Subject: Arc welding robot for our cell builders

We supply robot arms to firms that build small welding cells. They bolt the arm to their own pedestal and add table, fence and power source. They now ask for a six-axis arc welding robot arm with a hollow wrist, because a torch cable outside the arm catches on the work. We expect to take 1,000 a year.

The arm must carry 6 kg at the tool flange and reach 1,450 mm from its upright axis to the centre of the wrist. It should turn through at least 300° about its base. We need 120°/s or more from each of the first three axes, 150°/s or more from each wrist axis, and a return to the same point within ±0.1 mm. Most seams lie about 1.1 m out. There we want 10,000 hours before anyone opens a gearbox. When the power fails, the arm must hold still.

Some things are fixed. The pedestal's top plate is 400 mm square, with four M16 anchors on a 280 mm square. Of the robot's foot, only the connections may overhang it, at the rear and by at most 300 mm before the plugs go on. The torch sits on a 55 mm spigot with a 45 mm bore and six M4 screws on a 64 mm circle. Its cable is 30 mm thick, with a 9 mm control lead beside it. Welding current is 350 A at 60% duty. The wire feeder and a 15 kg spool (270 x 100 mm, 52 mm bore) must travel on the robot. Our cabinet gives 220 V and 4,350 W for all motors together, through one power and one encoder connector, both size 10 B.

The arm will live in spatter and grinding dust. Ready to weld, with a full spool, it may weigh 230 kg, because many of our customers' hoists stop at 250.

We aim to pay about €6,000 for the arm without torch, feeder and wire gear.

## Design

**What the brief means at the joints**

Reach comes from a shoulder set 165 mm out, a 553 mm lower arm and a 700 mm forearm carried 215 mm above the elbow axis: 165 + 553 + √(215² + 700²) = 1,450 mm. The 215 mm makes room for a hollow J4 barrel over the J3 gearbox.

The worst static case is the arm stretched out level with the torch and 6 kg. With estimated link masses, J2 holds (22 × 0.28 + 26.5 × 0.55 + 13 × 1.0 + 4 × 1.3 + 7.4 × 1.45) × 9.81 ≈ 490 N m, rounded up to 500 below. Welding at 1.1 m takes about half of that. So one kilogram in the forearm costs J2 about 10 N m, and one in the lower arm under 3.

**Four choices that shape the arm**

| Question | Alternative, at the brief's limits | Chosen |
|---|---|---|
| Leads past J1 | Loop round the base: 300° at 200 mm radius is 1.05 m of slack moving in spatter | Hollow reducer, motor 98 mm off the axis, 50 mm tube up the middle |
| Turning the flange round a 45 mm bore | Large-bore strain wave unit in the wrist: 3.8 kg and Ø142, which alone puts 3.8 × 9.81 × 1.4 ≈ 52 N m on J2 | Motor in the forearm, belt, mitre gears and a hollow spur gear |
| J2 gearbox | Next size up, about twice the rating: dearer and heavier, and needed only near full stretch | RV-40E, 412 N m rated |
| Feeder | On the turret: the torch cable must bend over J2 and J3 | On the elbow, behind the J4 bore |

The price settles the third row. It also gives J1 and J2 the same 1.5 kW motor, and J5 and J6 the same 100 W one.

**Torque, axis by axis**

| Axis | Needs, N m | Has, rated / peak |
|---|---|---|
| J1 | 68 kg m² to 145°/s in 0.4 s: about 430 | 485 / 1,225 |
| J2 | 245 welding, about 500 stretched, about 775 starting from there | 412 / 1,029 |
| J3 | 120 welding, about 177 stretched, about 255 starting | 167 / 412 |
| J4 | wrist bent square, load as at J5: about 21 | 43 / 96 |
| J5 | load 100 mm beyond the flange: (6 × 0.25 + 4 × 0.08 + 1.4 × 0.25) × 9.81 ≈ 21 | 22 / 56 |
| J6 | 6 kg held 100 mm off centre: 6 | 12 / 36 |

The J2 and J3 loads are estimates, still to be tested. From J1 to J5 the reducer's own bearings carry the joint; at J6 a separate crossed roller bearing does. At J5 a ball bearing in the other prong helps. It has 0.5 mm of room to float, so the reducer alone locates the wrist along that axis.

**A flange drive with a hole through it**

J6 gears down 5:1 in a planetary head, 2:1 in a belt, 1:1 in the mitre gears and 95:19 at the hollow gear, 50:1 in all. Plain spur teeth would leave backlash at the torch. A second gear, 3.8 mm thick, is therefore turned against the first by four springs: 4 × 30 N × 39 mm = 4.7 N m. Three lip seals keep the grease in the gear case and off the belt.

**Stops that take full speed**

J1 stores ½ × 68 × 2.53² ≈ 220 J. One foam buffer between two cast forks on the base serves both directions, so only one lug is needed under the turret. J2 meets polyurethane blocks on the turret. J3's buffers sit on a lug of the lower arm. J2's and J3's lugs are cast in, so the buffers' screws carry no blow.

**Pieces, and what 1,000 a year allows**

| Pieces | Material | Process | What it asks of the shape |
|---|---|---|---|
| Base | grey iron | sand casting, milled | one core, 3 mm stock on machined faces |
| Turret, lower arm | ductile iron EN-GJS-500-14 | cored sand casting, milled | draft; blended lug roots |
| Elbow, forearm, wrist body | aluminium A356 | cored sand casting, milled | draft; openings that hold the cores |
| Connector box, lids, brackets, motor plates | steel sheet | laser, brake | one bend radius per thickness |
| Tail plate | aluminium 5052 | laser, drilled | flat |
| Prong covers | flame-retardant ABS | injection moulding | 10° sides, 2.5 mm wall |
| Guard tube, cable liner | acetal | injection moulding | tapered bores |
| Shafts, gears, trunnion | C45, 42CrMo4, 16MnCr5 | turning, hobbing, grinding | ground seats for bearings and seals |
| Pulleys | aluminium; one steel | turning, grooves milled | one open end for the cutter |
| End housing | aluminium 6061 | milling | two holdings |

Iron stays where its lever is short: it is cheap and stiffer than aluminium. Beyond the lower arm the castings are aluminium. Sand patterns suit this volume and the deep cores; the mouldings repeat often enough to pay for a tool.

Motors with brakes and absolute encoders, reducers, bearings, seals, belts, mitre gears, feeder, torch with shock sensor and spool holder are bought.

**Leads that twist**

Eight leads and hoses go up the J1 tube and lie free for 0.55 m before they are clamped: 165° / 0.55 m = 300° per metre, on cable made for 360. The arm's harness runs inside the lower arm. The 95 mm² welding cable is clipped outside it, where it cools better. Torch cable, control lead and the 13 mm wrist harness pass J4 through a standing tube, 48.5 mm at its narrowest. The output shaft's bush leaves 42 mm for the 30 and 9 mm cables.

**Building it and opening it again**

The J1 reducer goes into the turret, the base onto the reducer, then the J1 motor, the J2 drive and the lower arm. The wrist is built as a unit and set between the forearm's prongs. The elbow gets its J3 drive and its J4 motor, then the forearm, and is bolted to the lower arm. Then the harnesses are drawn in; feeder, spool holder and torch come last. Once the welding cable is unbolted under the box's lid, the connector panel pulls off 70 mm with its other leads on. The encoder battery comes out still plugged in, and the prong covers expose both wrist belts. Three M12 threads on the turret take eye bolts for lifting, without the spool.

**Verdicts**

| Target | Verdict |
|---|---|
| 6 kg | Met on estimated peak torque at every joint, with the load's centre up to 100 mm beyond the flange. At full stretch J2 and J3 exceed their life ratings, so the controller must watch each cycle's mean torque. J5 stays only 1 N m under its rating, on estimated masses that have to be weighed before release |
| 1,450 mm reach | Met: 165 + 553 + 732 = 1,450. A lower arm of 550 mm would miss it by 3 mm; the longer one puts 1.5 N m more on J2 |
| 300° about the base | Met: 330° |
| 120 and 150°/s | Met: slowest are J2 at 133 and J5 at 172 |
| ±0.1 mm | To be tested. J6's gear springs hold 4.7 N m, so a 6 N m load can reopen the backlash; they must first be raised above 6 / (4 × 0.039) ≈ 38.5 N each |
| 10,000 h at 1.1 m | To be tested; J3, the tighter of J2 and J3, works out at 6,000 × (167/120)^(10/3) ≈ 18,000 h at 15 rpm. The lives of J1, J4, J5 and J6, with its mitre and spur gears, are still to be worked out |
| Holds without power | Brake on every motor; holding torque to be tested |
| 400 mm plate, 300 mm overhang | Met: feet 344 mm across, sockets 237 mm beyond the plate |
| Torch flange and cables, anchors, feeder and spool on board, connectors | Met: 55 mm spigot, 45 mm bore, six M4 on 64 mm; 30 + 9 = 39 mm of cable in 42; four 18 mm holes on a 280 mm square; feeder on the elbow, 270 x 100 mm spool on the turret; one power and one encoder socket, both 10 B |
| 350 A at 60% | To be tested; the cable is rated 365 A in the bundle |
| 220 V, 4,350 W | Met: 2 × 1,500 + 750 + 400 + 2 × 100 W |
| Spatter and dust | Missed: belts are covered and J1, J2, J3 and J6 have seals, but J4 and the gearbox side of J5 have no lip seal of their own. Both must get one between the gearbox's two rings; its room and its drag, which J5 feels most, have to be worked out. The model that follows has neither seal and can't be released until it has both; then the arm is to be tested in spatter and dust |
| 230 kg | Met by estimate: about 194 kg |
| €6,000 | Not costed; the small J2 gearbox, shared motors and iron castings serve it, but suppliers' prices for 1,000 a year must be added up before release |

Trade-offs I accept:
- The torch cable has no swivel, so J4 + J6 must stay within ±270°.
- Moving J5 also turns J6, and the controller has to correct it.
- The J3 stop lug may see about 260 MPa at its root and the J1 lug about 225. Both are estimates and call for a strong grade of ductile iron and a crash test. The common EN-GJS-400-15 yields at about 250 MPa, too little for the J3 lug. Turret and lower arm are therefore cast in EN-GJS-500-14, which yields at about 390 MPa and so leaves 390 / 260 = 1.5, for a somewhat dearer casting.
- The J5 belt clears the screw heads under it by 1.35 mm at worst, so those screws need thread locker.
- Two of the wrist's eight J5 screws need an angled driver.

design.py (build123d, millimetres) builds the pieces and their assembly, and ends with product, the parts list, where each made piece names the folder of its shop programs. Its other words: bodies: what moves as one, the first standing still; joins: how the copies of a body hold; joints: a tree, each at 0 in the pose drawn; couples: gears, screws, belts and cables; cables: drawn only; order: each copy with the way it comes from, and how far; show: about six seconds of the product at work; stands: false if it is held, hung or bolted down; mounted: what a wall, door or bench holds; carries: the load of its use; yearly: how many are made in a year; spec: the ratings, loads, sizes and flows of such a product; drives: what moves each axis; tools: tool points with their payload; unit: two parts of one bought reducer or screw. Part 1 of 6:

FILE: design.py
"""Six-axis hollow-wrist arc welding robot, 6 kg, 1,450 mm."""

import math
from collections import namedtuple
from dataclasses import dataclass, replace
from functools import cache

from build123d import *


# ---------------------------------------------------------------- Axes and pose
SHOULDER_OUT = 165
SHOULDER_HIGH = 480
ARM_LENGTH = 553
ELBOW_OFFSET = 215
FOREARM_LENGTH = 700
FLANGE_OUT = 150
ARM_LEAN, FOREARM_DIP, FOREARM_ROLL, WRIST_BEND, TORCH_TURN = 0, 29, -24, 62, 40

# Each link has x across the arm and -y forward. The base and the turret are drawn in the product's frame.
FLOOR = Location()
ARM = Pos(0, -SHOULDER_OUT, SHOULDER_HIGH) * Rot(ARM_LEAN, 0, 0)
ELBOW = ARM * Pos(0, 0, ARM_LENGTH) * Rot(FOREARM_DIP - ARM_LEAN, 0, 0)
FOREARM = ELBOW * Pos(0, 0, ELBOW_OFFSET) * Rot(0, FOREARM_ROLL, 0)
WRIST = FOREARM * Pos(0, -FOREARM_LENGTH, 0) * Rot(WRIST_BEND, 0, 0)
TOOL = WRIST * Rot(0, TORCH_TURN, 0)

# ---------------------------------------------------------------- Shop standards
STOCK = 3  # on cast faces that are machined
DRAFT = 1.5
SLIP = 0.04  # off a spigot's diameter
TIGHT = 0.02  # off the seat of a ring that is pressed in; half of it is added to a journal
SLIDING = 0.01  # on the seat of a bearing's standing ring, H7: it slides in
DOWEL_HEAD = {4: 5, 6: 8}  # a diamond pin's head, by its shank
DOWEL_LAND, DOWEL_FLANK = 0.25, 25  # its lands, as a share of the head's diameter, and the angle of its flanks
ZERO_DOT = (3, 2.5)  # diameter, depth
PITCH = {3: 0.5, 4: 0.7, 5: 0.8, 6: 1, 8: 1.25, 10: 1.5, 12: 1.75}
TAP_DRILL = {3: 2.5, 4: 3.3, 5: 4.2, 6: 5, 8: 6.8, 10: 8.5, 12: 10.2}
CLEARANCE = {3: 3.4, 4: 4.5, 5: 5.5, 6: 6.6, 8: 9, 10: 11, 12: 13.5}
CAP_HEAD = {3: (5.5, 2.5), 4: (7, 3), 5: (8.5, 4), 6: (10, 5), 8: (13, 6), 10: (16, 8), 12: (18, 10)}  # ISO 4762: head, key
KEYS = {8: (3, 1.2, 1.4), 10: (3, 1.2, 1.4), 12: (4, 1.5, 1.8), 14: (5, 2, 2.3), 19: (6, 2.5, 2.8), 22: (6, 2.5, 2.8)}  # DIN 6885: width, above the shaft, keyway
UP, DOWN, RIGHT, LEFT, BACK, FRONT = Vector(0, 0, 1), Vector(0, 0, -1), Vector(1, 0, 0), Vector(-1, 0, 0), Vector(0, 1, 0), Vector(0, -1, 0)


# ---------------------------------------------------------------- Sketches and features
def facing(origin, way):
    """The place of a round piece whose own z points that way."""
    return Location(Plane(origin, x_dir=BACK if abs(way.X) > 0.5 else RIGHT, z_dir=way))


def spot(place, *point):
    return (place * Pos(*point)).position


def heading(place, way):
    return spot(place, *way) - place.position


def polar(radius, angle):
    return radius * math.cos(math.radians(angle)), radius * math.sin(math.radians(angle))


def ring_of(count, circle, start=0):
    return [polar(circle / 2, start + 360 * k / count) for k in range(count)]


def grid_of(wide, high, u=0, v=0):
    return [(u + a * wide / 2, v + b * high / 2) for a, b in ((1, 1), (-1, 1), (-1, -1), (1, -1))]


def points_on(place, points, z=0):
    return tuple(spot(place, u, v, z) for u, v in points)


def rounds(corners, closed=True):
    """The corner circles (u, v, radius) of a polygon that runs anticlockwise; a hollow corner's radius comes out negative."""
    out = []
    for k in range(len(corners)) if closed else range(1, len(corners) - 1):
        before, here, after = (Vector(*corners[i % len(corners)][:2]) for i in (k - 1, k, k + 1))
        a, b, radius = (before - here).normalized(), (after - here).normalized(), corners[k][2]
        centre = here + (a + b).normalized() * (radius / math.sin(math.acos(a.dot(b)) / 2)) if radius else here
        out.append((centre.X, centre.Y, math.copysign(radius, b.cross(a).Z)))
    return out


def oblong(u0, u1, v0, v1, radius):
    return rounds([(u0, v0, radius), (u1, v0, radius), (u1, v1, radius), (u0, v1, radius)])


def outline(circles, plane=Plane.XY, inset=0):
    """The face inside a band that runs anticlockwise round these circles."""
    circles = [(u, v, r - inset) for u, v, r in circles]
    normals = [math.atan2(b[1] - a[1], b[0] - a[0]) - math.acos((a[2] - b[2]) / math.dist(a[:2], b[:2])) for a, b in zip(circles, circles[1:] + circles[:1])]
    rim = lambda c, angle: plane.from_local_coords((c[0] + c[2] * math.cos(angle), c[1] + c[2] * math.sin(angle)))
    edges = []
    for k, circle in enumerate(circles):
        enter, leave = normals[k - 1], normals[k]
        if abs(circle[2]) > 1e-6:
            turn = (leave - enter) % math.tau if circle[2] > 0 else -((enter - leave) % math.tau)
            edges.append(Edge.make_three_point_arc(rim(circle, enter), rim(circle, enter + turn / 2), rim(circle, leave)))
        edges.append(Edge.make_line(rim(circle, leave), rim(circles[(k + 1) % len(circles)], leave)))
    return Face(Wire(edges))


def disc(d, plane=Plane.XY, at=(0, 0)):
    return Face(Wire.make_circle(d / 2, plane.shift_origin(plane.from_local_coords(at))))


def drafted(circles, plane, low, high, widest=0, edge=(0, 0), draft=DRAFT):
    """A cast block between two levels over the plane. Its sides lean in from the widest level; edge rounds its two ends."""
    levels = [low, *([widest] if low < widest < high else []), high]
    block = Solid.make_loft([outline(circles, plane.offset(z), abs(z - widest) * math.tan(math.radians(draft))).outer_wire() for z in levels], ruled=True)
    for radius, end in zip(edge, (0, -1)):
        if radius:
            block = block.fillet(radius, block.faces().sort_by(Axis(plane.origin, plane.z_dir))[end].edges())
    return block


def chamfered(profile):
    """The corners of a turned section: (diameter, z) is sharp, (diameter, z, c) has a chamfer."""
    out = []
    for k, (d, z, *c) in enumerate(profile):
        for other in (profile[k - 1], profile[(k + 1) % len(profile)]) if c else ():
            share = c[0] / math.hypot((other[0] - d) / 2, other[1] - z)
            out.append((d + (other[0] - d) * share, z + (other[1] - z) * share))
        out += [] if c else [(d, z)]
    return out


def half_section(profile):
    return Face(Wire.make_polygon([(d / 2, 0, z) for d, z in chamfered(profile)]))


def cast_round(corners, place=Location()):
    """A body of revolution with blended corners (radius, z, blend)."""
    return Solid.revolve(outline(rounds(corners), Plane.XZ), 360, Axis.Z).moved(place)


def rod(d, start, end):
    return Solid.make_cylinder(d / 2, (Vector(end) - Vector(start)).length, Plane(start, z_dir=Vector(end) - Vector(start)))


def block(x0, x1, y0, y1, z0, z1):
    return Solid.make_box(x1 - x0, y1 - y0, z1 - z0, Plane((x0, y0, z0)))


@dataclass(frozen=True, eq=False)
class Holes:
    """Like holes, entered against way: "drill" (through), "flat" (a counterbore), "tap" (blind), "tap through", "port" (a fine thread), "ream" or "blind"."""

    points: tuple
    way: Vector
    d: float
    depth: float
    kind: str = "drill"

    @property
    def drilled(self):
        return self.depth + {"tap": math.ceil(2.5 * PITCH.get(self.d, 1)), "ream": 1}.get(self.kind, 0)

    @property
    def drill(self):
        return TAP_DRILL[self.d] if self.kind.startswith("tap") else self.d - 0.2 * (self.kind == "ream")

    def moved(self, place):
        return replace(self, points=tuple(spot(place, *p) for p in self.points), way=heading(place, self.way))

    def within(self, place):
        return self.moved(place.inverse())

    def solids(self):
        core = [(self.drill, -self.depth), (self.drill, -self.drilled)] if self.drilled > self.depth else []
        section = [(0, 0), (self.d, 0), (self.d, -self.depth), *core, (0, -self.drilled)]
        one = Solid.revolve(half_section(section), 360, Axis.Z)
        return [one.moved(Location(Plane(p, z_dir=self.way))) for p in self.points]

    def threads(self):
        return [{"male": False, "d": self.d, "pitch": PITCH[self.d], "from": list(p), "to": list(p - self.way * self.depth)} for p in self.points]


@dataclass(frozen=True, eq=False)
class Screws:
    """A screwed joint: points on the mating face, the way to the heads, size, length and the thickness that is clamped."""

    points: tuple
    way: Vector
    size: int
    length: float
    grip: float

    @property
    def heads(self):
        return tuple(p + self.way * self.grip for p in self.points)

    @property
    def places(self):
        return [Location(Plane(p, z_dir=self.way)) for p in self.heads]

    @property
    def taps(self):
        return Holes(self.points, self.way, self.size, math.ceil(self.length - self.grip + 2 * PITCH[self.size]), "tap")

    def taps_through(self, thick):
        return Holes(self.points, self.way, self.size, thick, "tap through")

    @property
    def clears(self):
        return Holes(self.heads, self.way, CLEARANCE[self.size], self.grip)

    def clears_from_face(self, beyond=0):
        return Holes(self.points, -self.way, CLEARANCE[self.size], self.grip + beyond)

    def moved(self, place):
        return replace(self, points=tuple(spot(place, *p) for p in self.points), way=heading(place, self.way))


@dataclass(frozen=True, eq=False)
class Dowel:
    """A diamond pin across a mating face, half its length in each piece. Its round shank, d, is pressed into the piece on the side "pressed" of way, up to the shoulder.
    Its head is relieved toward the joint's pilot, so the pilot alone centres the two pieces and the pin only clocks them."""

    point: Vector
    way: Vector
    d: int
    length: int
    pilot: Vector
    pressed: int = -1

    @property
    def place(self):
        return Location(Plane(self.point, x_dir=self.point - self.pilot, z_dir=self.way * -self.pressed))

    def hole(self, side):
        return Holes((self.point,), self.way * -side, self.d if side == self.pressed else DOWEL_HEAD[self.d], self.length / 2 + 0.5, "ream")


@dataclass(frozen=True)
class Seat:
    """A round machined face or bore. It is cleared from over above its mouth; cored is the hole that it starts from."""

    mouth: Vector
    way: Vector
    d: float
    depth: float = 0
    lead: float = 0
    over: float = 0
    cored: float = 0
    fit: bool = False

    def solids(self):
        wide = self.d + 2 * self.lead
        section = [(0, -self.depth), (self.d, -self.depth), *([(self.d, -self.lead), (wide, 0)] if self.lead else []), (wide, self.over + 0.01), (0, self.over + 0.01)]
        return [Solid.revolve(half_section(section), 360, Axis.Z).moved(facing(self.mouth, self.way))]


@dataclass(frozen=True)
class RingGroove:
    """The groove of an O-ring in a face; the cord is squeezed by a quarter."""

    mouth: Vector
    way: Vector
    bore: float
    cord: float

    @property
    def depth(self):
        return 0.75 * self.cord

    @property
    def outside(self):
        return self.bore + 2.8 * self.cord

    def solids(self):
        section = [(self.bore, -self.depth), (self.outside, -self.depth), (self.outside, 0.01), (self.bore, 0.01)]
        return [Solid.revolve(half_section(section), 360, Axis.Z).moved(facing(self.mouth, self.way))]


@dataclass(frozen=True)
class Flat:
    """A milled face: the stock over these corner circles is taken off down to the plane."""

    plane: Plane
    circles: list
    over: float

    @property
    def way(self):
        return self.plane.z_dir

    def solids(self):
        return [Solid.extrude(outline(self.circles, self.plane), self.way * self.over)]


def machine(*features):
    for feature in features:
        add(feature.solids(), mode=Mode.SUBTRACT)


def zero_mark(point, way):
    """One of two drilled dots, one on each link, that line up at a joint's zero. They fix the motor's turn; its encoder gives the rest."""
    return Holes((Vector(point),), way, *ZERO_DOT, "blind")


def keyway(shaft, z0, z1):
    width, _, deep = KEYS[shaft]
    return block(0, shaft / 2 + deep, -width / 2, width / 2, z0, z1)


def spur_outline(module, teeth, backlash, plane=Plane.XY):
    """Involute teeth of 20 degrees, one of them centred on +x."""
    pitch = module * teeth / 2
    base, tip, root = pitch * math.cos(math.radians(20)), pitch + module, pitch - 1.25 * module
    involute = lambda r: math.tan(math.acos(min(base / r, 1))) - math.acos(min(base / r, 1))
    half = lambda r: (math.pi * module / 2 - backlash) / (2 * pitch) + involute(pitch) - involute(r)
    radii = [root + (tip - root) * k / 4 for k in range(5)]
    at = lambda r, angle: plane.from_local_coords((r * math.cos(angle), r * math.sin(angle)))
    edges = []
    for k in range(teeth):
        mid, step = math.tau * k / teeth, math.tau / teeth
        rise, fall = [at(r, mid - half(r)) for r in radii], [at(r, mid + half(r)) for r in radii[::-1]]
        edges += [Edge.make_spline(rise), Edge.make_three_point_arc(rise[-1], at(tip, mid), fall[0]), Edge.make_spline(fall),
                  Edge.make_three_point_arc(fall[-1], at(root, mid + step / 2), at(root, mid + step - half(root)))]
    return Face(Wire(edges))


@dataclass(frozen=True)
class Flange:
    """A leg of sheet, bent square from the edge start to end, which has the sheet on its left. side 1 bends up, -1 down."""

    start: tuple
    end: tuple
    length: float
    side: int = 1
    corner: float = 0
    holes: tuple = ()  # (along the edge, up the leg, diameter)
    lip: "Flange" = None
    windows: tuple = ()  # corner circles (along the edge, up the leg, radius)

    @property
    def width(self):
        return math.dist(self.start, self.end)

    @property
    def edge(self):
        """x runs along the edge, -y away from the sheet."""
        return Location(Plane(self.start, x_dir=Vector(*self.end) - Vector(*self.start), z_dir=UP))

    def leg(self, thick):
        hinge = 2 * thick if self.side > 0 else -thick
        return self.edge * Pos(0, 0, hinge) * Rot(-90 * self.side, 0, 0) * Pos(0, 0, -hinge)

    def face(self, start=0):
        shape = outline(rounds([(0, -self.length, self.corner), (self.width, -self.length, self.corner), (self.width, start, 0), (0, start, 0)]))
        cuts = [*(disc(d, at=(u, -v)) for u, v, d in self.holes), *(outline([(u, -v, r) for u, v, r in window[::-1]]) for window in self.windows)]
        return Face(shape.outer_wire(), [cut.outer_wire() for cut in cuts])

    def solids(self, thick):
        """The bend, its inner radius one thickness, and the leg."""
        cut = Face(Wire.make_polygon([(0, 0, 0), (self.width, 0, 0), (self.width, 0, thick), (0, 0, thick)]))
        bend = Solid.revolve(cut, 90, Axis((0, 0, 2 * thick if self.side > 0 else -thick), (-self.side, 0, 0)))
        rest = [Solid.extrude(self.face(), UP * thick), *(self.lip.solids(thick) if self.lip else ())]
        return [bend.moved(self.edge), *(solid.moved(self.leg(thick)) for solid in rest)]


# ---------------------------------------------------------------- Bought drives
# Flanges, pilots, shafts and case bolt circles are the catalogues'; lengths and output hole patterns are estimates
Motor = namedtuple("Motor", "square body cap cap_long pilot pilot_high circle screw ear shaft shaft_long collar end_screw")
MOTOR_130 = Motor(130, 140, 96, 45, 110, 5, 145, 8, 14, 22, 55, 7, 6)  # 1.5 kW, 4.8 N m
MOTOR_80 = Motor(80, 135, 76, 30, 70, 3, 90, 6, 10, 19, 35, 4, 5)  # 750 W, 2.4 N m
MOTOR_60 = Motor(60, 122, 58, 28, 50, 3, 70, 4, 6, 14, 30, 5, 4)  # 400 W, 1.27 N m
MOTOR_40 = Motor(40, 82, 38, 23, 30, 2.5, 46, 3, 6, 8, 25, 5, 3)  # 100 W, 0.32 N m
GEARHEAD_LONG, GEARHEAD_SHAFT, GEARHEAD_JOURNAL = 40, 12, 15

# z = 0 is the seat of the case's flange; z runs toward the output
Cycloidal = namedtuple("Cycloidal", "spigot back flange thick front output carrier bore circle count screw")
RV_50C = Cycloidal(182, 11, 222, 24, 49, 55, 160, 86, 208, 8, 8)
RV_40E = Cycloidal(160, 23, 190, 24, 33, 39, 140, 38, 175, 16, 8)
RV_20E = Cycloidal(124, 15, 145, 20, 42, 48, 105, 22, 135, 16, 6)

# z = 0 lies between the flange ring (+z) and the circular spline (-z)
StrainWave = namedtuple("StrainWave", "flange thick spline long teeth shaft")
WAVE_32 = StrainWave(142, 22, 118, 35, 86, 66)  # the large-bore kind, like the FBS-32: a thin-section wave bearing leaves a 55 bore, for about half the usual torque
WAVE_20 = StrainWave(90, 12, 70, 30, 50, 16)

B6813, B6811, B6901, RA6008 = (65, 85, 10), (55, 72, 9), (12, 24, 6), (60, 76, 8)  # bore, outside, width
WaveSpring = namedtuple("WaveSpring", "bore outside thick waves free fitted newtons")
CENTRE_SPRING, SHAFT_SPRING = WaveSpring(77, 84.5, 0.6, 5, 4, 2, 200), WaveSpring(19.5, 23.5, 0.3, 3, 2.3, 1.5, 40)
TUBE_SEAL, TRUNNION_SEAL, WRIST_SEAL, OUTPUT_SEAL = (56, 72, 8), (55, 72, 7), (50, 62, 7), (65, 80, 8)
CROSS_SEAL = (15, 21, 5)  # on the cross shaft's ground collar: it keeps the wrist's grease off the J6 belt
SEAL_TIGHT = 0.3  # on a rubber-cased seal's outside
O_RING, O_RING_LEAD, O_RING_SUNK = 2, 2.75, 0.85  # cord, the chamfer that squeezes it by 20%, and how deep it lies
THIN_RING, THIN_RING_LEAD = 1.5, 2.05
FACE_RING_DEEP = 1.5  # a recess that squeezes the cord by 25% against a flat face
BELT_PITCH, BELT_WIDE, BELT_THICK = 5, 9, 1.6  # HTD 5M
GROOVE_DEEP, GROOVE_R, GROOVE_FLANK, GROOVE_TIP = 2.2, 1.6, 7, 0.48  # ISO 13050 H5M: depth, floor radius, flank angle, tip radius


def pulley_d(teeth):
    return teeth * BELT_PITCH / math.pi - 1.14


def groove_circles(teeth):
    """The groove on +x: the circles of one tip, of the floor and of the other tip."""
    rim = pulley_d(teeth) / 2 - 0.01
    floor = rim - GROOVE_DEEP + GROOVE_R
    beside = floor * math.sin(math.radians(GROOVE_FLANK)) - GROOVE_R - GROOVE_TIP
    u, v = polar(rim - GROOVE_TIP, GROOVE_FLANK - math.degrees(math.asin(beside / (rim - GROOVE_TIP))))
    return [(u, -v, GROOVE_TIP), (floor, 0, -GROOVE_R), (u, v, GROOVE_TIP)]


def belt_centres(length, small, large):
    free = length - (small + large) * BELT_PITCH / 2
    return (free + math.sqrt(free**2 - 2 * ((large - small) * BELT_PITCH / math.pi) ** 2)) / 4


def motor_screws(motor, length):
    return Screws(points_on(Location(), ring_of(4, motor.circle, 45)), DOWN, motor.screw, length, motor.ear)


def case_screws(rv, length):
    return Screws(points_on(Location(), ring_of(rv.count, rv.circle, 180 / rv.count)), UP, rv.screw, length, rv.thick)


def carrier_screws(rv, circle, size, length, grip):
    """Three groups of three, with room for a dowel between two groups."""
    return Screws(points_on(Location(), [polar(circle / 2, 120 * k + a) for k in range(3) for a in (-5, 30, 65)], rv.output), UP, size, length, grip)


def carrier_dowel(rv, circle, d, length, pressed=-1):
    return Dowel(Vector(0, circle / 2, rv.output), UP, d, length, UP * rv.output, pressed)


# ---------------------------------------------------------------- Base and J1
BASE_R, BASE_HIGH, BASE_WALL, RIM_R = 156, 203, 10, 125
FOOT_SQUARE, FOOT_R, FOOT_HIGH = 280, 32, 20
DECK_UNDER, BASE_BACK = 134, 184
TURRET_UNDER = 205
J1_REDUCER = facing((0, 0, TURRET_UNDER), DOWN)
DECK_TOP = TURRET_UNDER - RV_50C.output
J1_CASE_SCREWS = case_screws(RV_50C, 40)
J1_CARRIER_SCREWS = carrier_screws(RV_50C, 116, 10, 30, DECK_TOP - DECK_UNDER)
J1_DOWEL = carrier_dowel(RV_50C, 116, 6, 16)
J1_MODULE, J1_PINION_TEETH, J1_GEAR_TEETH, J1_BACKLASH = 2, 20, 78, 0.08
J1_MOTOR_OFF, J1_MOTOR_SEAT = J1_MODULE * (J1_PINION_TEETH + J1_GEAR_TEETH) / 2, 288
J1_MOTOR = facing((0, J1_MOTOR_OFF, J1_MOTOR_SEAT), DOWN) * Rot(0, 0, 180)
BIG_MOTOR_SCREWS = motor_screws(MOTOR_130, 25)
GEAR_ROOM_TOP, CHAMBER = 252, (235, 265)
# The centre gear's bearings are pressed on it at the bench. Both outer rings slide in; a wave spring over the upper one takes up the stack's scatter
CENTRE_SEAT, CENTRE_SPRING_AT = B6813[1] + 2 * SLIDING, GEAR_ROOM_TOP + B6813[2] + CENTRE_SPRING.fitted
TUBE_SEAL_AT = CENTRE_SPRING_AT + 1 + TUBE_SEAL[2]
PINION_FACE = (38, 56)
PINION_D = J1_MODULE * (J1_PINION_TEETH + 2)
PINION_SECTION = [(22, MOTOR_130.collar, 0.5), (34, MOTOR_130.collar, 0.5), (34, PINION_FACE[0]), (PINION_D, PINION_FACE[0]), (PINION_D, PINION_FACE[1]), (22, PINION_FACE[1], 0.5)]
PINION_WASHER = (CLEARANCE[6], 30, 4)  # bore, outside, thickness
PASSAGE, WELD_CABLE_D = 50, 18
CABLE_TUBE = Pos(0, 0, DECK_UNDER)
TUBE_BUSH, TUBE_BUSH_SEAT = (PASSAGE, 58, 3, 12), PASSAGE + 2  # bore, flange, its thickness, length: the leads slide on it as they twist
CABLE_TUBE_SECTION = [(PASSAGE, -5, 2), (86, -5, 0.5), (86, 0), (56 - SLIP, 0), (56 - SLIP, 156, 0.8), (TUBE_BUSH_SEAT, 156, 0.5), (TUBE_BUSH_SEAT, 146.5), (PASSAGE, 146.5)]
CABLE_TUBE_SCREWS = Screws(points_on(CABLE_TUBE, ring_of(4, 74, 45)), DOWN, 4, 12, 5)
DECK_RING = 70  # the O-ring between the deck and the carrier
GAS_HOSE_D, HOSE_TAIL_D, HOSE_TAIL_BORE, HOSE_TAIL_LONG, HOSE_CLIP_AT = 8, 5.5, 4, 14, 8  # the hose is 8 x 5; each end is pushed over a tail and clipped. The tails' barbs are left off
J1_LEADS = ((5, 18, 9), (15, 11, 6), (13, -12, 9), (13, 0, 6), (-16, 2, 14), (-10, 15, 10), (-7, -13, WELD_CABLE_D), (-1, 5, GAS_HOSE_D))  # x, y and diameter in the tube
TUBE_BUSH_AT = CABLE_TUBE * facing((0, 0, max(z for _, z, *_ in CABLE_TUBE_SECTION) + TUBE_BUSH[2]), DOWN)
J1_RANGE, J2_RANGE, J3_RANGE = (-165, 165), (-80, 150), (-125, 75)
J1_OVERRUN, OVERRUN = 1.5, 3  # J1, and J2 and J3, meet their stops so far past the ends of their ranges
# J1's one buffer works both ways. It lies between two cast forks at the base's back; the lug under the turret's front passes through either and squeezes it against the other.
# From full speed with 6 kg, 220 J squeeze its 34 of foam by 24, at 9 kN mean and 25 kN at the end: 225 MPa in the lug, under 70 in the forks
J1_STOP_SIZE, J1_STOP_PLATE = (44, 60, 52), 5  # along the lug's path, across it, high; each of its two steel plates
J1_STOP = Pos(0, BASE_BACK - J1_STOP_SIZE[1] / 2, DECK_TOP - 3)
J1_LUG_PATH, J1_LUG_LONG, FORK_HALF, FORK_PLAY = (138, 164), 45, 64, 3
KEEPER, KEEPER_SIZE, KEEPER_THICK = facing(spot(J1_STOP, 0, J1_STOP_SIZE[1] / 2, J1_STOP_SIZE[2] / 2), BACK), (110, 36), 2  # its lip holds the buffer down; with it off, the buffer draws out backward
KEEPER_LIP = Flange(*((u, KEEPER_THICK - J1_STOP_SIZE[2] / 2 - 0.3) for u in (-20, 20)), 12, -1, 3)
J1_STOP_SCREWS = Screws(points_on(KEEPER, [(-47, 0), (47, 0)]), BACK, 5, 10, KEEPER_THICK)
GREASE_PORT, GREASE_PITCH, DRAIN_RING = 10, 1, 14  # M10 x 1; the O-ring round each grease passage between a link and a carrier
J1_FEED = Vector(*polar(68, 30), DECK_TOP)  # fresh grease rises here through the carrier, and leaves at the top of the turret
J1_INLET, INLET_PLUG_SUNK = Vector(BASE_R - 6, J1_FEED.Y, DECK_TOP - 9), 3

BOX_THICK, BOX_WIDE, BOX_HIGH, BOX_DEEP, BOX_MID = 2, 208, 130, 220, 78
BOX = facing((0, BASE_BACK + BOX_DEEP, BOX_MID), FRONT)
BOX_BACK = facing((0, BASE_BACK, BOX_MID), BACK)
BOX_WINDOW, BOX_BEND = (172, 92), 2 * BOX_THICK
# Two channels, one across the other, welded shut along all their seams: the top with both sides, and the back with the floor and the panel's wall
BOX_TOP, BOX_UNDER = (facing(Vector(0, BASE_BACK + BOX_DEEP / 2, BOX_MID) - way * BOX_HIGH / 2, way) for way in (DOWN, UP))
BOX_TOP_FACE, BOX_UNDER_FACE = (BOX_WIDE - 2 * BOX_BEND, BOX_DEEP), (BOX_WIDE - 2 * BOX_THICK, BOX_DEEP - 2 * BOX_BEND)
BOX_SIDES = [Flange((a * BOX_TOP_FACE[0] / 2, -a * BOX_TOP_FACE[1] / 2), (a * BOX_TOP_FACE[0] / 2, a * BOX_TOP_FACE[1] / 2), BOX_HIGH - BOX_BEND, 1, BOX_BEND) for a in (1, -1)]
BOX_ENDS = [Flange((a * BOX_UNDER_FACE[0] / 2, a * BOX_UNDER_FACE[1] / 2), (-a * BOX_UNDER_FACE[0] / 2, a * BOX_UNDER_FACE[1] / 2), BOX_HIGH - BOX_BEND - BOX_THICK, 1, BOX_THICK) for a in (1, -1)]
BOX_SCREWS = Screws(points_on(BOX_BACK, grid_of(132, 72)), BACK, 5, 10, BOX_THICK)
RELIEF, RELIEF_HOLE = BOX * Pos(0, 0, BOX_DEEP), 56
PANEL_THICK, PANEL_SIZE = 4, (196, 116)
PANEL = BOX * Pos(0, 0, -PANEL_THICK)
PANEL_SCREWS = Screws(points_on(BOX, grid_of(184, 104)), BACK, 4, 8, PANEL_THICK)
SOCKET_CUTOUT, SOCKET_HOLES, OVER_LEVERS = (35, 65), (32, 83), 57  # Han 10 B bulkhead housing
SOCKETS = [PANEL * Pos(u, 0, 0) for u in (-58, 58)]
SOCKET_SCREWS = Screws(tuple(p for place in SOCKETS for p in points_on(place, grid_of(*SOCKET_HOLES))), BACK, 4, 8, 4)
WELD_INLET, WELD_INLET_HOLE = PANEL * Pos(0, -20, 0), 24  # it faces its cable's hole in the strain relief
GAS_INLET, GAS_INLET_HOLE, GAS_INLET_LONG = PANEL * Pos(12, 26, 0), 12, 12  # its inner tail takes the arm's hose
EARTH_SCREW = Screws(points_on(PANEL, [(-16, 34)], PANEL_THICK), FRONT, 6, 10, 1)
BASE_EARTH_SCREW = replace(EARTH_SCREW, points=(Vector(44, BASE_BACK, 116),), way=BACK, grip=BOX_THICK + 1)
BOARD_SIZE, BOARD_THICK, BOARD_CORNER, BOARD_HOLES, BOARD_PLUGS, SPACER_HIGH = (76, 44), 1.6, 3, (68, 36), 26, 8
BOX_FLOOR = BOX_MID - BOX_HIGH / 2 + BOX_THICK
BOARD = Pos(-36, BASE_BACK + 48, BOX_FLOOR + SPACER_HIGH)
SPACER_SCREWS = Screws(points_on(BOARD, grid_of(*BOARD_HOLES), -SPACER_HIGH), DOWN, 3, 5, BOX_THICK)
BOARD_SCREWS = Screws(points_on(BOARD, grid_of(*BOARD_HOLES)), UP, 3, 5, BOARD_THICK)
# Under the lid the welding and earth leads are bolted on with the panel in place. The battery comes out on a hatch of its own, still plugged in
BOX_LID, BOX_LID_WINDOW = Pos(BOX_TOP.position), (164, 168)
HATCH, HATCH_WINDOW, LID_LAP = facing((BOX_WIDE / 2, BASE_BACK + 56, BOX_FLOOR + 40), RIGHT), (68, 44), 16
BOX_LID_SCREWS, HATCH_SCREWS = (Screws(points_on(place, grid_of(wide + LID_LAP, high + LID_LAP)), heading(place, UP), 4, 8, BOX_THICK) for place, (wide, high) in ((BOX_LID, BOX_LID_WINDOW), (HATCH, HATCH_WINDOW)))
CLINCH_D = 5.4  # the hole for an M4 self-clinching nut
PANEL_NUTS, HATCH_NUTS, BOX_LID_NUTS = (Holes(joint.points, joint.way, CLINCH_D, BOX_THICK) for joint in (PANEL_SCREWS, HATCH_SCREWS, BOX_LID_SCREWS))
BATTERY, BATTERY_SIZE = facing(HATCH.position, LEFT), (58, 34, 24)
BATTERY_SCREWS = Screws(points_on(BATTERY, [(-20, 0), (20, 0)]), RIGHT, 3, 8, BOX_THICK)

# ---------------------------------------------------------------- Turret and J2
PLATE_R, PLATE_TOP, DRUM_R, DRUM_TOP, DRUM_LEFT = 168, 230, 132, 284, -98
SEAT_R, UNDER_GROOVE = 128, (134, 158)  # under the plate: the machined seat, and a cored groove that stays 12 clear of the pinion's bore
DISC_R, DISC_LEFT, DISC_RIGHT = 103, -82, -18
J2_CASE_SEAT = -65
J2_CENTRE = Vector(0, -SHOULDER_OUT, SHOULDER_HIGH)
J2_REDUCER = facing(J2_CENTRE + RIGHT * J2_CASE_SEAT, LEFT)
J2_OUTPUT = facing((J2_CASE_SEAT, 0, 0), LEFT)  # the same place, on the lower arm
J2_MOTOR = facing(J2_CENTRE + RIGHT * DISC_RIGHT, LEFT) * Rot(0, 0, 180)
J2_CASE_SCREWS = case_screws(RV_40E, 35)
J2_CARRIER_SCREWS = carrier_screws(RV_40E, 92, 10, 30, 16)
J2_DOWEL = carrier_dowel(RV_40E, 92, 6, 16)
J2_INPUT_LONG = 74
TURRET_BOX = (-170, -76, 20, 150, 304)  # left, right, front, back, top
TURRET_BOX_MID = ((TURRET_BOX[2] + TURRET_BOX[3]) / 2, 261)
TURRET_LID = facing((TURRET_BOX[0], *TURRET_BOX_MID), LEFT)
LID_THICK, TURRET_LID_SIZE = 2, (122, 78)
TURRET_LID_SCREWS = Screws(points_on(TURRET_LID, grid_of(110, 66)), LEFT, 4, 10, LID_THICK)
BUNDLE_D, BUNDLE_OUT = 30, Vector(-124, TURRET_BOX[2], 270)
HARNESS_IN, HARNESS_HOLE, HARNESS_LEADS = Vector(-122, 116, TURRET_BOX[4]), 36, ((-1, 7, 14), (-7, -7, 10), (7, -6, 8))
WELD_CLIP = facing((-132, 62, TURRET_BOX[4]), UP) * Rot(0, 0, -105)
WELD_CLIP_SCREW = Screws((WELD_CLIP.position,), UP, 5, 8, 1.5)
J2_GREASE = Vector(-32, -SHOULDER_OUT, SHOULDER_HIGH + DISC_R - 2)  # it opens between the motor's pilot and the reducer
J1_OUTLET = Vector(80, -30, DRUM_TOP - 2)
DISC_SCREW = Screws((J2_GREASE + Vector(-22, 0, 1),), UP, 4, 6, 0)  # it blanks a spare thread
# It is lifted by three DIN 580 M12 eye bolts (340 kg each) and slings of 2 m, without the spool, with J2 at -55 and J3 at -35 degrees. The centre of gravity
# then lies 45 inside their triangle, and the slings pass clear of the arm. The eye bolts come out before it runs
LIFT_BOSS_R, LIFT_BOSS_TOP = 18, 304
LIFT_THREADS = Holes(points_on(Location(), [(44, -68), (96, 156), (-96, 156)], LIFT_BOSS_TOP), UP, 12, 23, "tap")

SPOOL_SEAT, SPOOL_AXIS, BRACKET_THICK = 135, (100, 495), 6
PLATE_FLAT, POST, POST_PANEL = 161, (102, SPOOL_SEAT + 7, -22, 88, 10), (-6, 72, 240, 282, 7)  # the flat on the plate's right; the spool's post from above, and the recess in its side
SPOOL_D, SPOOL_WIDE, SPOOL_BORE, WIRE_D = 270, 100, 52, 208
SPOOL_COVER_D, SPOOL_COVER_DEEP = 330, 126
SPOOL_BRACKET = facing((SPOOL_SEAT, *SPOOL_AXIS), RIGHT)
SPOOL_HOLDER = SPOOL_BRACKET * Pos(0, 0, BRACKET_THICK)
SPOOL_COVER_AT, SPOOL_AT = 12, 29
SPOOL_BRACKET_SCREWS = Screws(points_on(SPOOL_BRACKET, grid_of(70, 30, -65, -171)), RIGHT, 8, 20, BRACKET_THICK)
SPINDLE_SCREWS = Screws(points_on(SPOOL_HOLDER, ring_of(3, 50, 90)), LEFT, 6, 16, BRACKET_THICK)
LEAD_CLAMP, LEAD_CLAMP_SIZE = facing((SPOOL_SEAT, 56, 430), LEFT), (64, 16, 16)  # it keeps J1's twist from the motors' plugs
CLAMPED_LEADS = (14, 4, -14, -4)  # where the four motor leads lie along it
LEAD_CLAMP_SCREWS = Screws(points_on(LEAD_CLAMP, [(-26, 0), (26, 0)]), LEFT, 4, 20, LEAD_CLAMP_SIZE[2])
GUIDE_ANGLE, GUIDE_OUT, GUIDE_WIDE, GUIDE_HOLE = 20, 172, 84, 12
GUIDE_EDGE = [tuple(spot(Rot(0, 0, GUIDE_ANGLE), GUIDE_OUT, a * GUIDE_WIDE / 2, 0))[:2] for a in (-1, 1)]
GUIDE_FLANGE = Flange(*GUIDE_EDGE, 96, 1, 8, ((GUIDE_WIDE / 2, 67, GUIDE_HOLE + 0.5),))
WIRE_GUIDE = SPOOL_BRACKET * GUIDE_FLANGE.leg(BRACKET_THICK) * Pos(GUIDE_WIDE / 2, -67, 0) * Rot(180, 0, 0)
SPOOL_BRACKET_OUTLINE = rounds([(-115, -198, 8), (-15, -198, 8), (-15, -120, 30), (46, -26, 20), (*GUIDE_EDGE[0], 0), (*GUIDE_EDGE[1], 0), (-40, 30, 40), (-115, -130, 30)])

# ---------------------------------------------------------------- Lower arm and J3
ARM_WALL, ARM_FLANK, ARM_BACK = 8, 44, 24
ARM_FOOT_FACE, ARM_HEAD_FACE = -100, -72
ARM_ROWS = [(0, -103, -205, 80), (110, -102, -195, 67), (220, -99, -183, 63), (330, -94, -172, 61), (443, -86, -162, 60), (498, -80, -157, 60), (ARM_LENGTH, -75, -152, 61)]  # z, inner face, outer face, half depth
ARM_FOOT_SLANT = [(-230, -90, 0), (-121, -90, 0), (-163, 24, 150), (-186, 74, 25), (-214, 94, 0), (-230, 94, 0)]  # x, z, blend
ARM_HEAD_SLANT = [(-190, 491, 0), (-176, 491, 0), (-146, 507, 18), (-118, 563, 200), (-92, 623, 0), (-190, 623, 0)]
ARM_LUG, ARM_LUG_HALF = (-29, 435, 473), 17  # tip, bottom, top
ARM_LUG_ROOT = (-98, -72, 8)  # from, to, and its blend into the wall
LUG_BACKING = [(-80, 398, 0), (-80, 493, 0), (-86, 493, 0), (-97, 468, 20), (-100, 428, 40), (-96, 398, 0)]  # x, z, blend: behind the lug the wall thickens inward, from flank to flank
BUFFER_SIZE = (45, 35, 17)
BUFFERS = [facing((ARM_LUG[0] - BUFFER_SIZE[0] / 2, way.Y * ARM_LUG_HALF, (ARM_LUG[1] + ARM_LUG[2]) / 2), way) for way in (FRONT, BACK)]
BUFFER_SCREW = Screws((Vector(0, 0, 0),), UP, 6, 12, 4)
ARM_PAD = (-99, 100, 152, 15)  # its face, bottom, top and half width
J3_PIN, J3_PIN_AT = 6, (-8, -87)  # at J3's zero a pin goes through the elbow's tab into the arm's lug
CLIP_SEATS = [Vector(x, 0, z) for x, z in ((-194, 140), (-180, 275), (-165, 433))]
CLIP_RING = (8, 4)  # beside and over the screw, beyond the cable's radius
# A lined clamp inside each end of the arm grips the harness and stands it clear of the lips. It is closed on the harness first, and screwed on through the wall
HARNESS_CLAMP_HIGH, HARNESS_CLAMP_WIDE = 30, 20
HARNESS_CLAMP_SCREW = Screws((Vector(0, 0, 0),), DOWN, 6, 20, 13)
HARNESS_CLAMPS = [facing((x, 0, z), way) * Pos(0, 0, HARNESS_CLAMP_SCREW.grip) for x, z, way in ((ARM_PAD[0], 110, LEFT), (-160, 486, RIGHT))]
PAD_HOLES, LIP_R = (120, 130), 3
CLIP_SCREWS = Screws(tuple(CLIP_SEATS), LEFT, 5, 8, 1.5)
J3_CASE_SEAT, J3_MOTOR_SEAT = -28, 30
J3_REDUCER = facing((J3_CASE_SEAT, 0, 0), LEFT)
J3_OUTPUT = Pos(0, 0, ARM_LENGTH) * J3_REDUCER  # the same place, on the lower arm
J3_MOTOR = facing((J3_MOTOR_SEAT, 0, 0), LEFT) * Rot(0, 0, 90)
J3_CASE_SCREWS = case_screws(RV_20E, 30)
J3_CARRIER_SCREWS = carrier_screws(RV_20E, 58, 8, 25, 14)
J3_DOWEL = carrier_dowel(RV_20E, 58, 6, 12, 1)
J3_MOTOR_SCREWS = motor_screws(MOTOR_80, 20)
J3_MOTOR_RING = RingGroove(J3_MOTOR.position, RIGHT, MOTOR_80.pilot + 3, THIN_RING)  # in the seat's face, so that the whole pilot bears
J3_INPUT_LONG = 93
# J2's two buffers stand on lugs cast on the turret's web, and meet the arm's flanks. From full speed with 6 kg, 130 J and the arm's fall squeeze one by 14,
# at 13 kN mean and 28 kN at the end: 100 MPa in its lug. Their screws only keep them in place
J2_STOP_SIZE, J2_STOP_X, J2_STOP_ALONG, J2_LUG_THICK = (40, 60, 35), -123, (105, 170), 35


def j2_stop_place(end, along):
    """The seat of the buffer that lies flat on the arm's flank, past this end of J2's range."""
    side = math.copysign(1, end)
    flank = lambda z: next(Vector(J2_STOP_X, -side * (a[3] + (b[3] - a[3]) * (z - a[0]) / (b[0] - a[0])), z) for a, b in zip(ARM_ROWS, ARM_ROWS[1:]) if z <= b[0])
    low, high = flank(along - J2_STOP_SIZE[1] / 2), flank(along + J2_STOP_SIZE[1] / 2)
    return Pos(J2_CENTRE) * Rot(end + side * OVERRUN, 0, 0) * facing((low + high) / 2, (high - low).cross(RIGHT).normalized() * side) * Pos(0, 0, -J2_STOP_SIZE[2])


J2_STOPS = [j2_stop_place(end, along) for end, along in zip(J2_RANGE, J2_STOP_ALONG)]
J2_STOP_SCREWS = Screws(points_on(Location(), [(0, -15), (0, 15)]), UP, 6, 16, 5)

# ---------------------------------------------------------------- Elbow and J4
BARREL_R, BARREL_FRONT, BARREL_BACK, BARREL_EDGE = 80, -200, -34, 6
J4_AXIS = facing((0, 0, ELBOW_OFFSET), FRONT)
BARREL_PADS, PAD_HIGH, PAD_HALF = (-64, -138), 88, 38
BELT_BOX_FRONT, BELT_BOX_END, BELT_BOX_HALF = -72, 168, 48
JUNCTION = (-168, -42, 91, 170, -62, 68)  # front, back, bottom, top, left, right
JUNCTION_MID = (-104, 122)
JUNCTION_LID = facing((JUNCTION[5], *JUNCTION_MID), RIGHT)
JUNCTION_LID_SIZE, JUNCTION_GROMMETS, GROMMET_HOLE = (112, 54), (-22, 22), 32
WRIST_HARNESS_D = 13
LID_LEADS = (((5.5, -5.5, 8), (-5.5, -5.5, 6), (5.5, 5.5, 7), (-5.5, 5.5, 6)),  # place and diameter in each grommet
             ((3, 0, WRIST_HARNESS_D), (-10, 2.5, 3), (-10, -2.5, 3), (-7, -7.5, 3), (-7, 7.5, 3)))
PLUG_FRAME, PLUG_FRAME_SIZE, PLUG_SIZE = JUNCTION_LID * Pos(0, 0, -62), (82, 34), (14, 10, 16)  # it stands on the lid and comes out with it
PLUGS_AT = [(-16, -6), (-32, -6), (-16, 6), (-32, 6), (0, 0), *grid_of(16, 12, 24)]  # J3 and J4, the welding gear, J5 and J6
FRAME_SCREWS = Screws(points_on(JUNCTION_LID, [(0, -13.5), (0, 13.5)]), RIGHT, 3, 8, LID_THICK)
JUNCTION_LID_SCREWS = Screws(points_on(JUNCTION_LID, grid_of(100, 42)), RIGHT, 4, 10, LID_THICK)
CONDUIT_FLANGE = facing((JUNCTION[4], *JUNCTION_MID), LEFT)
CONDUIT_SCREWS = Screws(points_on(CONDUIT_FLANGE, [(-42, 0), (42, 0)]), LEFT, 5, 14, 6)
SHELF_TOP, SHELF_BACK = 100, 72
HUB_LUG = 94  # from the J3 axis
STRIKE_PAD = (-60, -112, [(60, -43, 6), (43, -30, 6), (24, -60, 60), (0, -73, 4)])  # its end, its outer edge; its other corners, behind the buffer's face and from the axis
# Each pad's back slopes down to the neck as a buttress. For the rear pad, which stays under the shelf, and the front one: the outer edge's length, its last corner's radius, where the slope starts, the root's blend
STRIKE_BACKS = ((4, 1.8, 30, 7), (20, 6, 10, 6))
STRIKE_SLOPE, STRIKE_ROOT = 30, J3_CASE_SEAT + 8
J3_GREASE = Vector(2, 73, 0)
J4_WALL = (131, 145)  # along the barrel
J4_REDUCER = facing((0, -J4_WALL[1] - WAVE_32.long, 0), FRONT)  # on the forearm
J4_SPLINE = Pos(0, 0, ELBOW_OFFSET) * J4_REDUCER  # the same place, on the elbow
FOREARM_ROOT = -J4_WALL[1] - WAVE_32.long - WAVE_32.thick
J4_SPLINE_SCREWS = Screws(points_on(J4_AXIS, ring_of(12, 104, 15), J4_WALL[1]), BACK, 5, 25, J4_WALL[1] - J4_WALL[0])
J4_OUTPUT_SCREWS = Screws(points_on(J4_REDUCER, ring_of(12, 131, 15), WAVE_32.thick), BACK, 5, 30, WAVE_32.thick)
J4_PILOT, J4_BORE, SLEEVE_BORE, SLEEVE_SPIGOT, SLEEVE_FRONT, SLEEVE_BACK = 100, 55, 59, 62, 136, 59
SLEEVE_SECTION = [(SLEEVE_BORE, SLEEVE_BACK - 3, 0.3), (SLEEVE_SPIGOT - SLIP, SLEEVE_BACK - 3, 0.5), (SLEEVE_SPIGOT - SLIP, SLEEVE_BACK), (74, SLEEVE_BACK, 0.5), (74, SLEEVE_FRONT - 5), (88, SLEEVE_FRONT - 5, 0.5),
                  (88, SLEEVE_FRONT, 0.5), (SLEEVE_SPIGOT - SLIP, SLEEVE_FRONT), (SLEEVE_SPIGOT - SLIP, SLEEVE_FRONT + 3, 0.5), (SLEEVE_BORE, SLEEVE_FRONT + 3, 0.3)]
SLEEVE_SCREWS = Screws(points_on(J4_AXIS, ring_of(6, 81), SLEEVE_FRONT), BACK, 3, 10, 5)

J4_TEETH, J4_BELT = (36, 56), 475
J4_BELT_AT = (SLEEVE_BACK - 13, SLEEVE_BACK)  # the pulleys' toothed width, along the barrel
J4_PULLEY_SECTION = [(SLEEVE_BORE, J4_BELT_AT[0], 0.5), (pulley_d(J4_TEETH[1]), J4_BELT_AT[0], 0.3), (pulley_d(J4_TEETH[1]), SLEEVE_BACK, 0.3), (SLEEVE_SPIGOT, SLEEVE_BACK, 0.5), (SLEEVE_SPIGOT, SLEEVE_BACK - 3.5), (SLEEVE_BORE, SLEEVE_BACK - 3.5)]
J4_PULLEY_SCREWS = Screws(points_on(J4_AXIS, ring_of(6, 68, 30), SLEEVE_BACK), BACK, 3, 20, J4_BELT_AT[1] - J4_BELT_AT[0])
PLATE_THICK, J4_PLATE_THICK = 4, 5
J4_MOTOR_OFF = belt_centres(J4_BELT, *J4_TEETH)
J4_PLATE = facing((J4_MOTOR_OFF, BELT_BOX_FRONT, ELBOW_OFFSET), FRONT)
J4_MOTOR = facing((J4_MOTOR_OFF, BELT_BOX_FRONT - J4_PLATE_THICK, ELBOW_OFFSET), BACK)
J4_MOTOR_SCREWS = motor_screws(MOTOR_60, 10)
J4_PLATE_SCREWS = Screws(points_on(J4_PLATE, grid_of(30, 84, 10)), FRONT, 5, 14, J4_PLATE_THICK)
SLOT_TRAVEL = 4
JACK_TAB = Flange((-24, -36), (-24, -50), 12, 1, 2)
JACK_AT = J4_PLATE * JACK_TAB.leg(J4_PLATE_THICK) * Pos(JACK_TAB.width / 2, -6, J4_PLATE_THICK)
JACK_BOSS, JACK_LONG = 80, 20
J4_PLATE_OUTLINE = rounds([(-24, -50, 0), (38, -50, 6), (38, 50, 6), (-34, 50, 6), (-34, -31, 3), (-21, -31, 2), (-21, -36, 2), (-24, -36, 0)])
J4_DRIVE_FACE = (17, 30.5)  # from the motor's flange
J4_DRIVE_SECTION = [(14, MOTOR_60.collar, 0.5), (26, MOTOR_60.collar, 0.5), (26, 15.5), (61, 15.5, 0.3), (61, J4_DRIVE_FACE[0]), (pulley_d(J4_TEETH[0]), J4_DRIVE_FACE[0]), (pulley_d(J4_TEETH[0]), J4_DRIVE_FACE[1], 0.3), (14, J4_DRIVE_FACE[1], 0.5)]
J4_DRIVE_FLANGE = (CLEARANCE[4], 61, 2)
TAIL_THICK, TAIL_R = 5, 76
TAIL = facing((0, BARREL_BACK, ELBOW_OFFSET), BACK)
TAIL_SCREWS = Screws(points_on(TAIL, [*(polar(TAIL_R - 6, a) for a in (60, 120, 180, 240, 300)), *((x, a * (BELT_BOX_HALF - 6)) for x in (100, 160) for a in (1, -1))]), BACK, 4, 12, TAIL_THICK)
GUARD = TAIL * Pos(0, 0, TAIL_THICK)
GUARD_D, GUARD_PASSAGE, GUARD_LONG, GUARD_TAPER, GUARD_FLANGE = 55.5, 48.5, 190, 3.4, (82, 3)
# The radius at the flange's root is sunk into the flange, so that the tube still centres in the tail plate; the mouth is rounded with one wall more
GUARD_ROOT_R, GUARD_MOUTH_R, GUARD_RELIEF = 1, 3, (62, 1.5)  # the relief: where it runs out, and how deep its corner lies
GUARD_BORE = [(GUARD_PASSAGE / 2, -GUARD_LONG, 0), ((GUARD_PASSAGE + GUARD_TAPER) / 2, GUARD_FLANGE[1], GUARD_MOUTH_R)]  # radius, z, blend
GUARD_OUTSIDE = [((GUARD_D - GUARD_TAPER) / 2, -GUARD_LONG, 0), (GUARD_D / 2, GUARD_RELIEF[1], GUARD_ROOT_R), (GUARD_RELIEF[0] / 2, 0, 0), (GUARD_FLANGE[0] / 2 - 0.1, 0, 0), (GUARD_FLANGE[0] / 2, GUARD_FLANGE[1], 0)]
GUARD_SCREWS = Screws(points_on(GUARD, ring_of(4, 70, 45)), BACK, 4, 8, GUARD_FLANGE[1])

FEEDER_AT, FEEDER_FOOT, INSULATOR_THICK, SHELF_THICK = 184, 95, 14, 6
FEEDER = Pos(0, FEEDER_AT, SHELF_TOP + SHELF_THICK + INSULATOR_THICK + FEEDER_FOOT)
SHELF = Pos(0, 0, SHELF_TOP)
SHELF_SIZE = (-40, 46, 4, 262)
SHELF_OUTLINE = rounds([(-26, SHELF_SIZE[2], 5), (43, SHELF_SIZE[2], 5), (43, 66, 2), (SHELF_SIZE[1], 80, 0), (SHELF_SIZE[1], SHELF_SIZE[3], 0), (SHELF_SIZE[0], SHELF_SIZE[3], 0), (SHELF_SIZE[0], 80, 3), (-26, 60, 5)])
SHELF_FLANGES = [Flange((SHELF_SIZE[1], 80), (SHELF_SIZE[1], SHELF_SIZE[3]), 20, -1, 6), Flange((SHELF_SIZE[0], SHELF_SIZE[3]), (SHELF_SIZE[0], 150), 20, -1, 6)]
SHELF_SCREWS = Screws(points_on(SHELF, grid_of(42, 36, 8, 36)), UP, 6, 16, SHELF_THICK)
INSULATOR = Pos(0, FEEDER_AT, SHELF_TOP + SHELF_THICK)
INSULATOR_SIZE = (-56, 40, -74, 74)
INSULATOR_SCREWS = Screws(points_on(INSULATOR, grid_of(44, 122, 2)), DOWN, 6, 20, SHELF_THICK)
FEEDER_SCREWS = Screws(points_on(INSULATOR, grid_of(68, 72, -10), INSULATOR_THICK), DOWN, 5, 14, 6)  # the heads lie 3 clear of the shelf: the feeder carries welding voltage
GAS_VALVE = Pos(0, 100, SHELF_TOP)
GAS_VALVE_SCREWS = Screws(points_on(GAS_VALVE, [(-12, 0), (12, 0)]), UP, 4, 12, SHELF_THICK)

# ---------------------------------------------------------------- Forearm and J5
FOREARM_LEFT, FOREARM_RIGHT, FOREARM_WALL, RIM = -88, 106, 7, 13
TIP_R, TIP_LEFT, TIP_RIGHT = 61, -61, 84
NECK_R, NECK_END = 79, (60, 440)
WINDOW_ROOT = [(-345, -110), (-503, 46), (-506, 160)]  # y, z: it slants back under the bridge
FOREARM_TOP = [(-244, 0, 0), (-250, 83, 18), (-333, 109, 70), (-478, 101, 60), (-560, 68, 120), (-655, 55, 70), (-700, 66, 0)]
FOREARM_UNDER = [(-700, -78, 0), (-636, -36, 70), (-540, -14, 200), (-440, -6, 300), (-250, -6, 0)]
FOREARM_SIDE = [*rounds(FOREARM_TOP, False), (-FOREARM_LENGTH, 0, TIP_R), *rounds(FOREARM_UNDER, False)]
FOREARM_PROFILE = [(-250, 0, 6), *FOREARM_SIDE]
COVER_PROFILE = [(-263, 12, 18), *FOREARM_SIDE]
# the window between the prongs: y, inner face, lower and upper crease, the bevel's x at the top, top
WINDOW_LEFT = [(-330, -29, 0, 62, -60, 104), (-490, -29, 34, 58, -60, 98), (-560, -29, 16, 32, -60, 68), (-604, -30, 4, 22, -60, 62), (-636, TIP_LEFT, -90, 20, -64, 60), (-780, TIP_LEFT, -90, 20, -64, 60)]
WINDOW_RIGHT = [(-330, 52, 0, 66, 81, 104), (-490, 52, 44, 62, 81, 98), (-560, 52, 26, 44, 81, 70), (-618, 53, 10, 36, 81, 61), (-648, TIP_RIGHT, -90, 30, 86, 60), (-780, TIP_RIGHT, -90, 30, 86, 60)]
UNDER_BEVEL, WINDOW_EDGE, TIP_BEVEL = 0.3, 3, 4.5
SHIELD_END, SHIELD_THICK = -520, 5  # walls that keep fingers and spatter from the belts
HAND_HOLE = (-498, -420, 12, 82)  # in the left one, beside the J6 motor's sockets
# The torch cable's liner runs through the motor bay and shuts it off. Its slanted flange lies on the window's root, with a rounded lip
CABLE_HOLE, LINER_D, LINER_WALL, LINER_TAPER, LINER_ENDS, LINER_FLANGE, LINER_LIP = 56, 55.6, 2.5, 3.8, (290, 505), 4, 3.5
LINER_ROOT_R, CABLE_HOLE_EDGE = LINER_WALL / 2, 1.5  # where its tube meets its flange, and on the mouth of the forearm's hole, which clears that radius
ROOT_RISE = (Vector(0, *WINDOW_ROOT[1]) - Vector(0, *WINDOW_ROOT[0])).normalized()
LINER_SEAT = facing(Vector(0, *WINDOW_ROOT[0]) - ROOT_RISE * (WINDOW_ROOT[0][1] / ROOT_RISE.Z), RIGHT.cross(ROOT_RISE))
LINER_OUTLINE = [(3.5, 0, 34), (-16, -34, 8), (16, -34, 8)]  # seen along the tube; it passes the left prong
LINER_SCREWS = Screws(points_on(LINER_SEAT, [(-16, -46), (16, -46)]), heading(LINER_SEAT, UP), 4, 10, LINER_FLANGE)
COVER_DEEP, COVER_WALL, COVER_LEAN, COVER_EDGE, COVER_RIM = 15, 2.5, 10, 9, (2.5, 3)  # the rim: wide and high
COVER_HOLE = 4.8  # ISO 273 coarse, for the scatter of so long a moulding's shrinkage
COVER_SCREW_AT = [(-300, 89.5, 90), (-478, 92, 90), (-640, 51, 90), (-648, -37, -90), (-450, 0.5, -90), (-290, 1, -90),  # y, z, and the way that its notch opens
                  *((polar(TIP_R - 6, a)[0] - FOREARM_LENGTH, polar(TIP_R - 6, a)[1], a) for a in (150, 210))]
COVER_SCREWS = {side: Screws(tuple(Vector(x, y, z) for y, z, _ in COVER_SCREW_AT), side_way, 4, 12, 3) for side, x, side_way in ((-1, FOREARM_LEFT, LEFT), (1, FOREARM_RIGHT, RIGHT))}
WRIST_TEETH, J5_BELT, J6_BELT, WRIST_MOTOR_HIGH, MOTOR_SUNK = (20, 40), 900, 750, 52, 17


def wrist_motor_place(belt, face, way):
    """The motor's flange; its x points along the forearm toward the elbow."""
    along = math.sqrt(belt_centres(belt, *WRIST_TEETH) ** 2 - WRIST_MOTOR_HIGH**2)
    return facing(Vector(face, along - FOREARM_LENGTH, WRIST_MOTOR_HIGH) - way * MOTOR_SUNK, way)


J5_HEAD = wrist_motor_place(J5_BELT, FOREARM_LEFT, LEFT)
J5_MOTOR = J5_HEAD * Rot(0, 0, -90)
J6_HEAD = wrist_motor_place(J6_BELT, FOREARM_RIGHT, RIGHT)
J6_MOTOR = J6_HEAD * Pos(0, 0, -GEARHEAD_LONG) * Rot(0, 0, 90)  # its sockets face forward, into the empty end of the bay
SMALL_MOTOR_SCREWS = motor_screws(MOTOR_40, 10)
GEARHEAD_SCREWS = replace(SMALL_MOTOR_SCREWS, length=50, grip=MOTOR_40.ear + GEARHEAD_LONG)
WRIST_PLATE_SCREWS = Screws(points_on(Location(), [(-36, 0), (36, 14), (36, -14)]), UP, 4, 12, PLATE_THICK)  # one between the belt's runs, two behind the pulley
WRIST_PLATE_OUTLINE = rounds([(-45, -8, 6), (-24, -24, 6), (45, -24, 6), (45, 24, 6), (-24, 24, 6), (-45, 8, 6)])
TENSION_EYE = (37, 0, 6)  # J5's belt pulls 46 N at the peak: a spring balance hooked in here draws its plate back with 60 N while the screws are tightened
# J6's belt runs behind the gearhead and pulls 240 N at the peak. A jack screw on the seat's rear edge sets 140 N in each run (105 Hz when plucked), so 20 N stay in the slack one
MOTOR_SEAT_HALF = 50
J6_JACK_TAB = Flange((MOTOR_SEAT_HALF + SLOT_TRAVEL, -10), (MOTOR_SEAT_HALF + SLOT_TRAVEL, 10), 12, -1, 2)
J6_JACK_AT = J6_JACK_TAB.leg(PLATE_THICK) * Pos(J6_JACK_TAB.width / 2, -4.5, PLATE_THICK)
J6_PLATE_OUTLINE = rounds([(-45, -8, 6), (-24, -24, 6), (43, -24, 6), (*J6_JACK_TAB.start, 0), (*J6_JACK_TAB.end, 0), (43, 24, 6), (-24, 24, 6), (-45, 8, 6)])
WRIST_CLIP = facing((42, -295, 19), RIGHT) * Rot(0, 0, -90)  # on a rib in the motor bay: it keeps J4's twist from the motors' plugs
WRIST_CLIP_SCREW = Screws((WRIST_CLIP.position,), RIGHT, 5, 8, 1.5)
PULLEY_FACE = (14, 25.2)  # from the motor's flange
SMALL_PULLEY_SECTION = [(8, MOTOR_40.collar, 0.3), (18, MOTOR_40.collar, 0.5), (18, 12.5), (36, 12.5, 0.3), (36, PULLEY_FACE[0]), (pulley_d(WRIST_TEETH[0]), PULLEY_FACE[0]), (pulley_d(WRIST_TEETH[0]), PULLEY_FACE[1], 0.3), (8, PULLEY_FACE[1], 0.3)]
PULLEY_BORE, COLLAR = 10, 15
LARGE_PULLEY_SECTION = [(PULLEY_BORE, 13, 0.3), (COLLAR, 13, 0.3), (COLLAR, PULLEY_FACE[0]), (pulley_d(WRIST_TEETH[1]), PULLEY_FACE[0], 0.3), (pulley_d(WRIST_TEETH[1]), PULLEY_FACE[1], 0.3), (PULLEY_BORE, PULLEY_FACE[1], 0.3)]
J6_DRIVE_SECTION = [({MOTOR_40.shaft: GEARHEAD_SHAFT, 18: 22}.get(d, d), *rest) for d, *rest in SMALL_PULLEY_SECTION]
PULLEY_FLANGE, END_WASHER = (CLEARANCE[3], 36, 1.5), (CLEARANCE[3], 17, 1.5)
J5_CENTRE = Vector(0, -FOREARM_LENGTH, 0)
J5_PULLEY = facing(J5_CENTRE + RIGHT * (FOREARM_LEFT + MOTOR_SUNK), LEFT)
J5_SEAT = -70
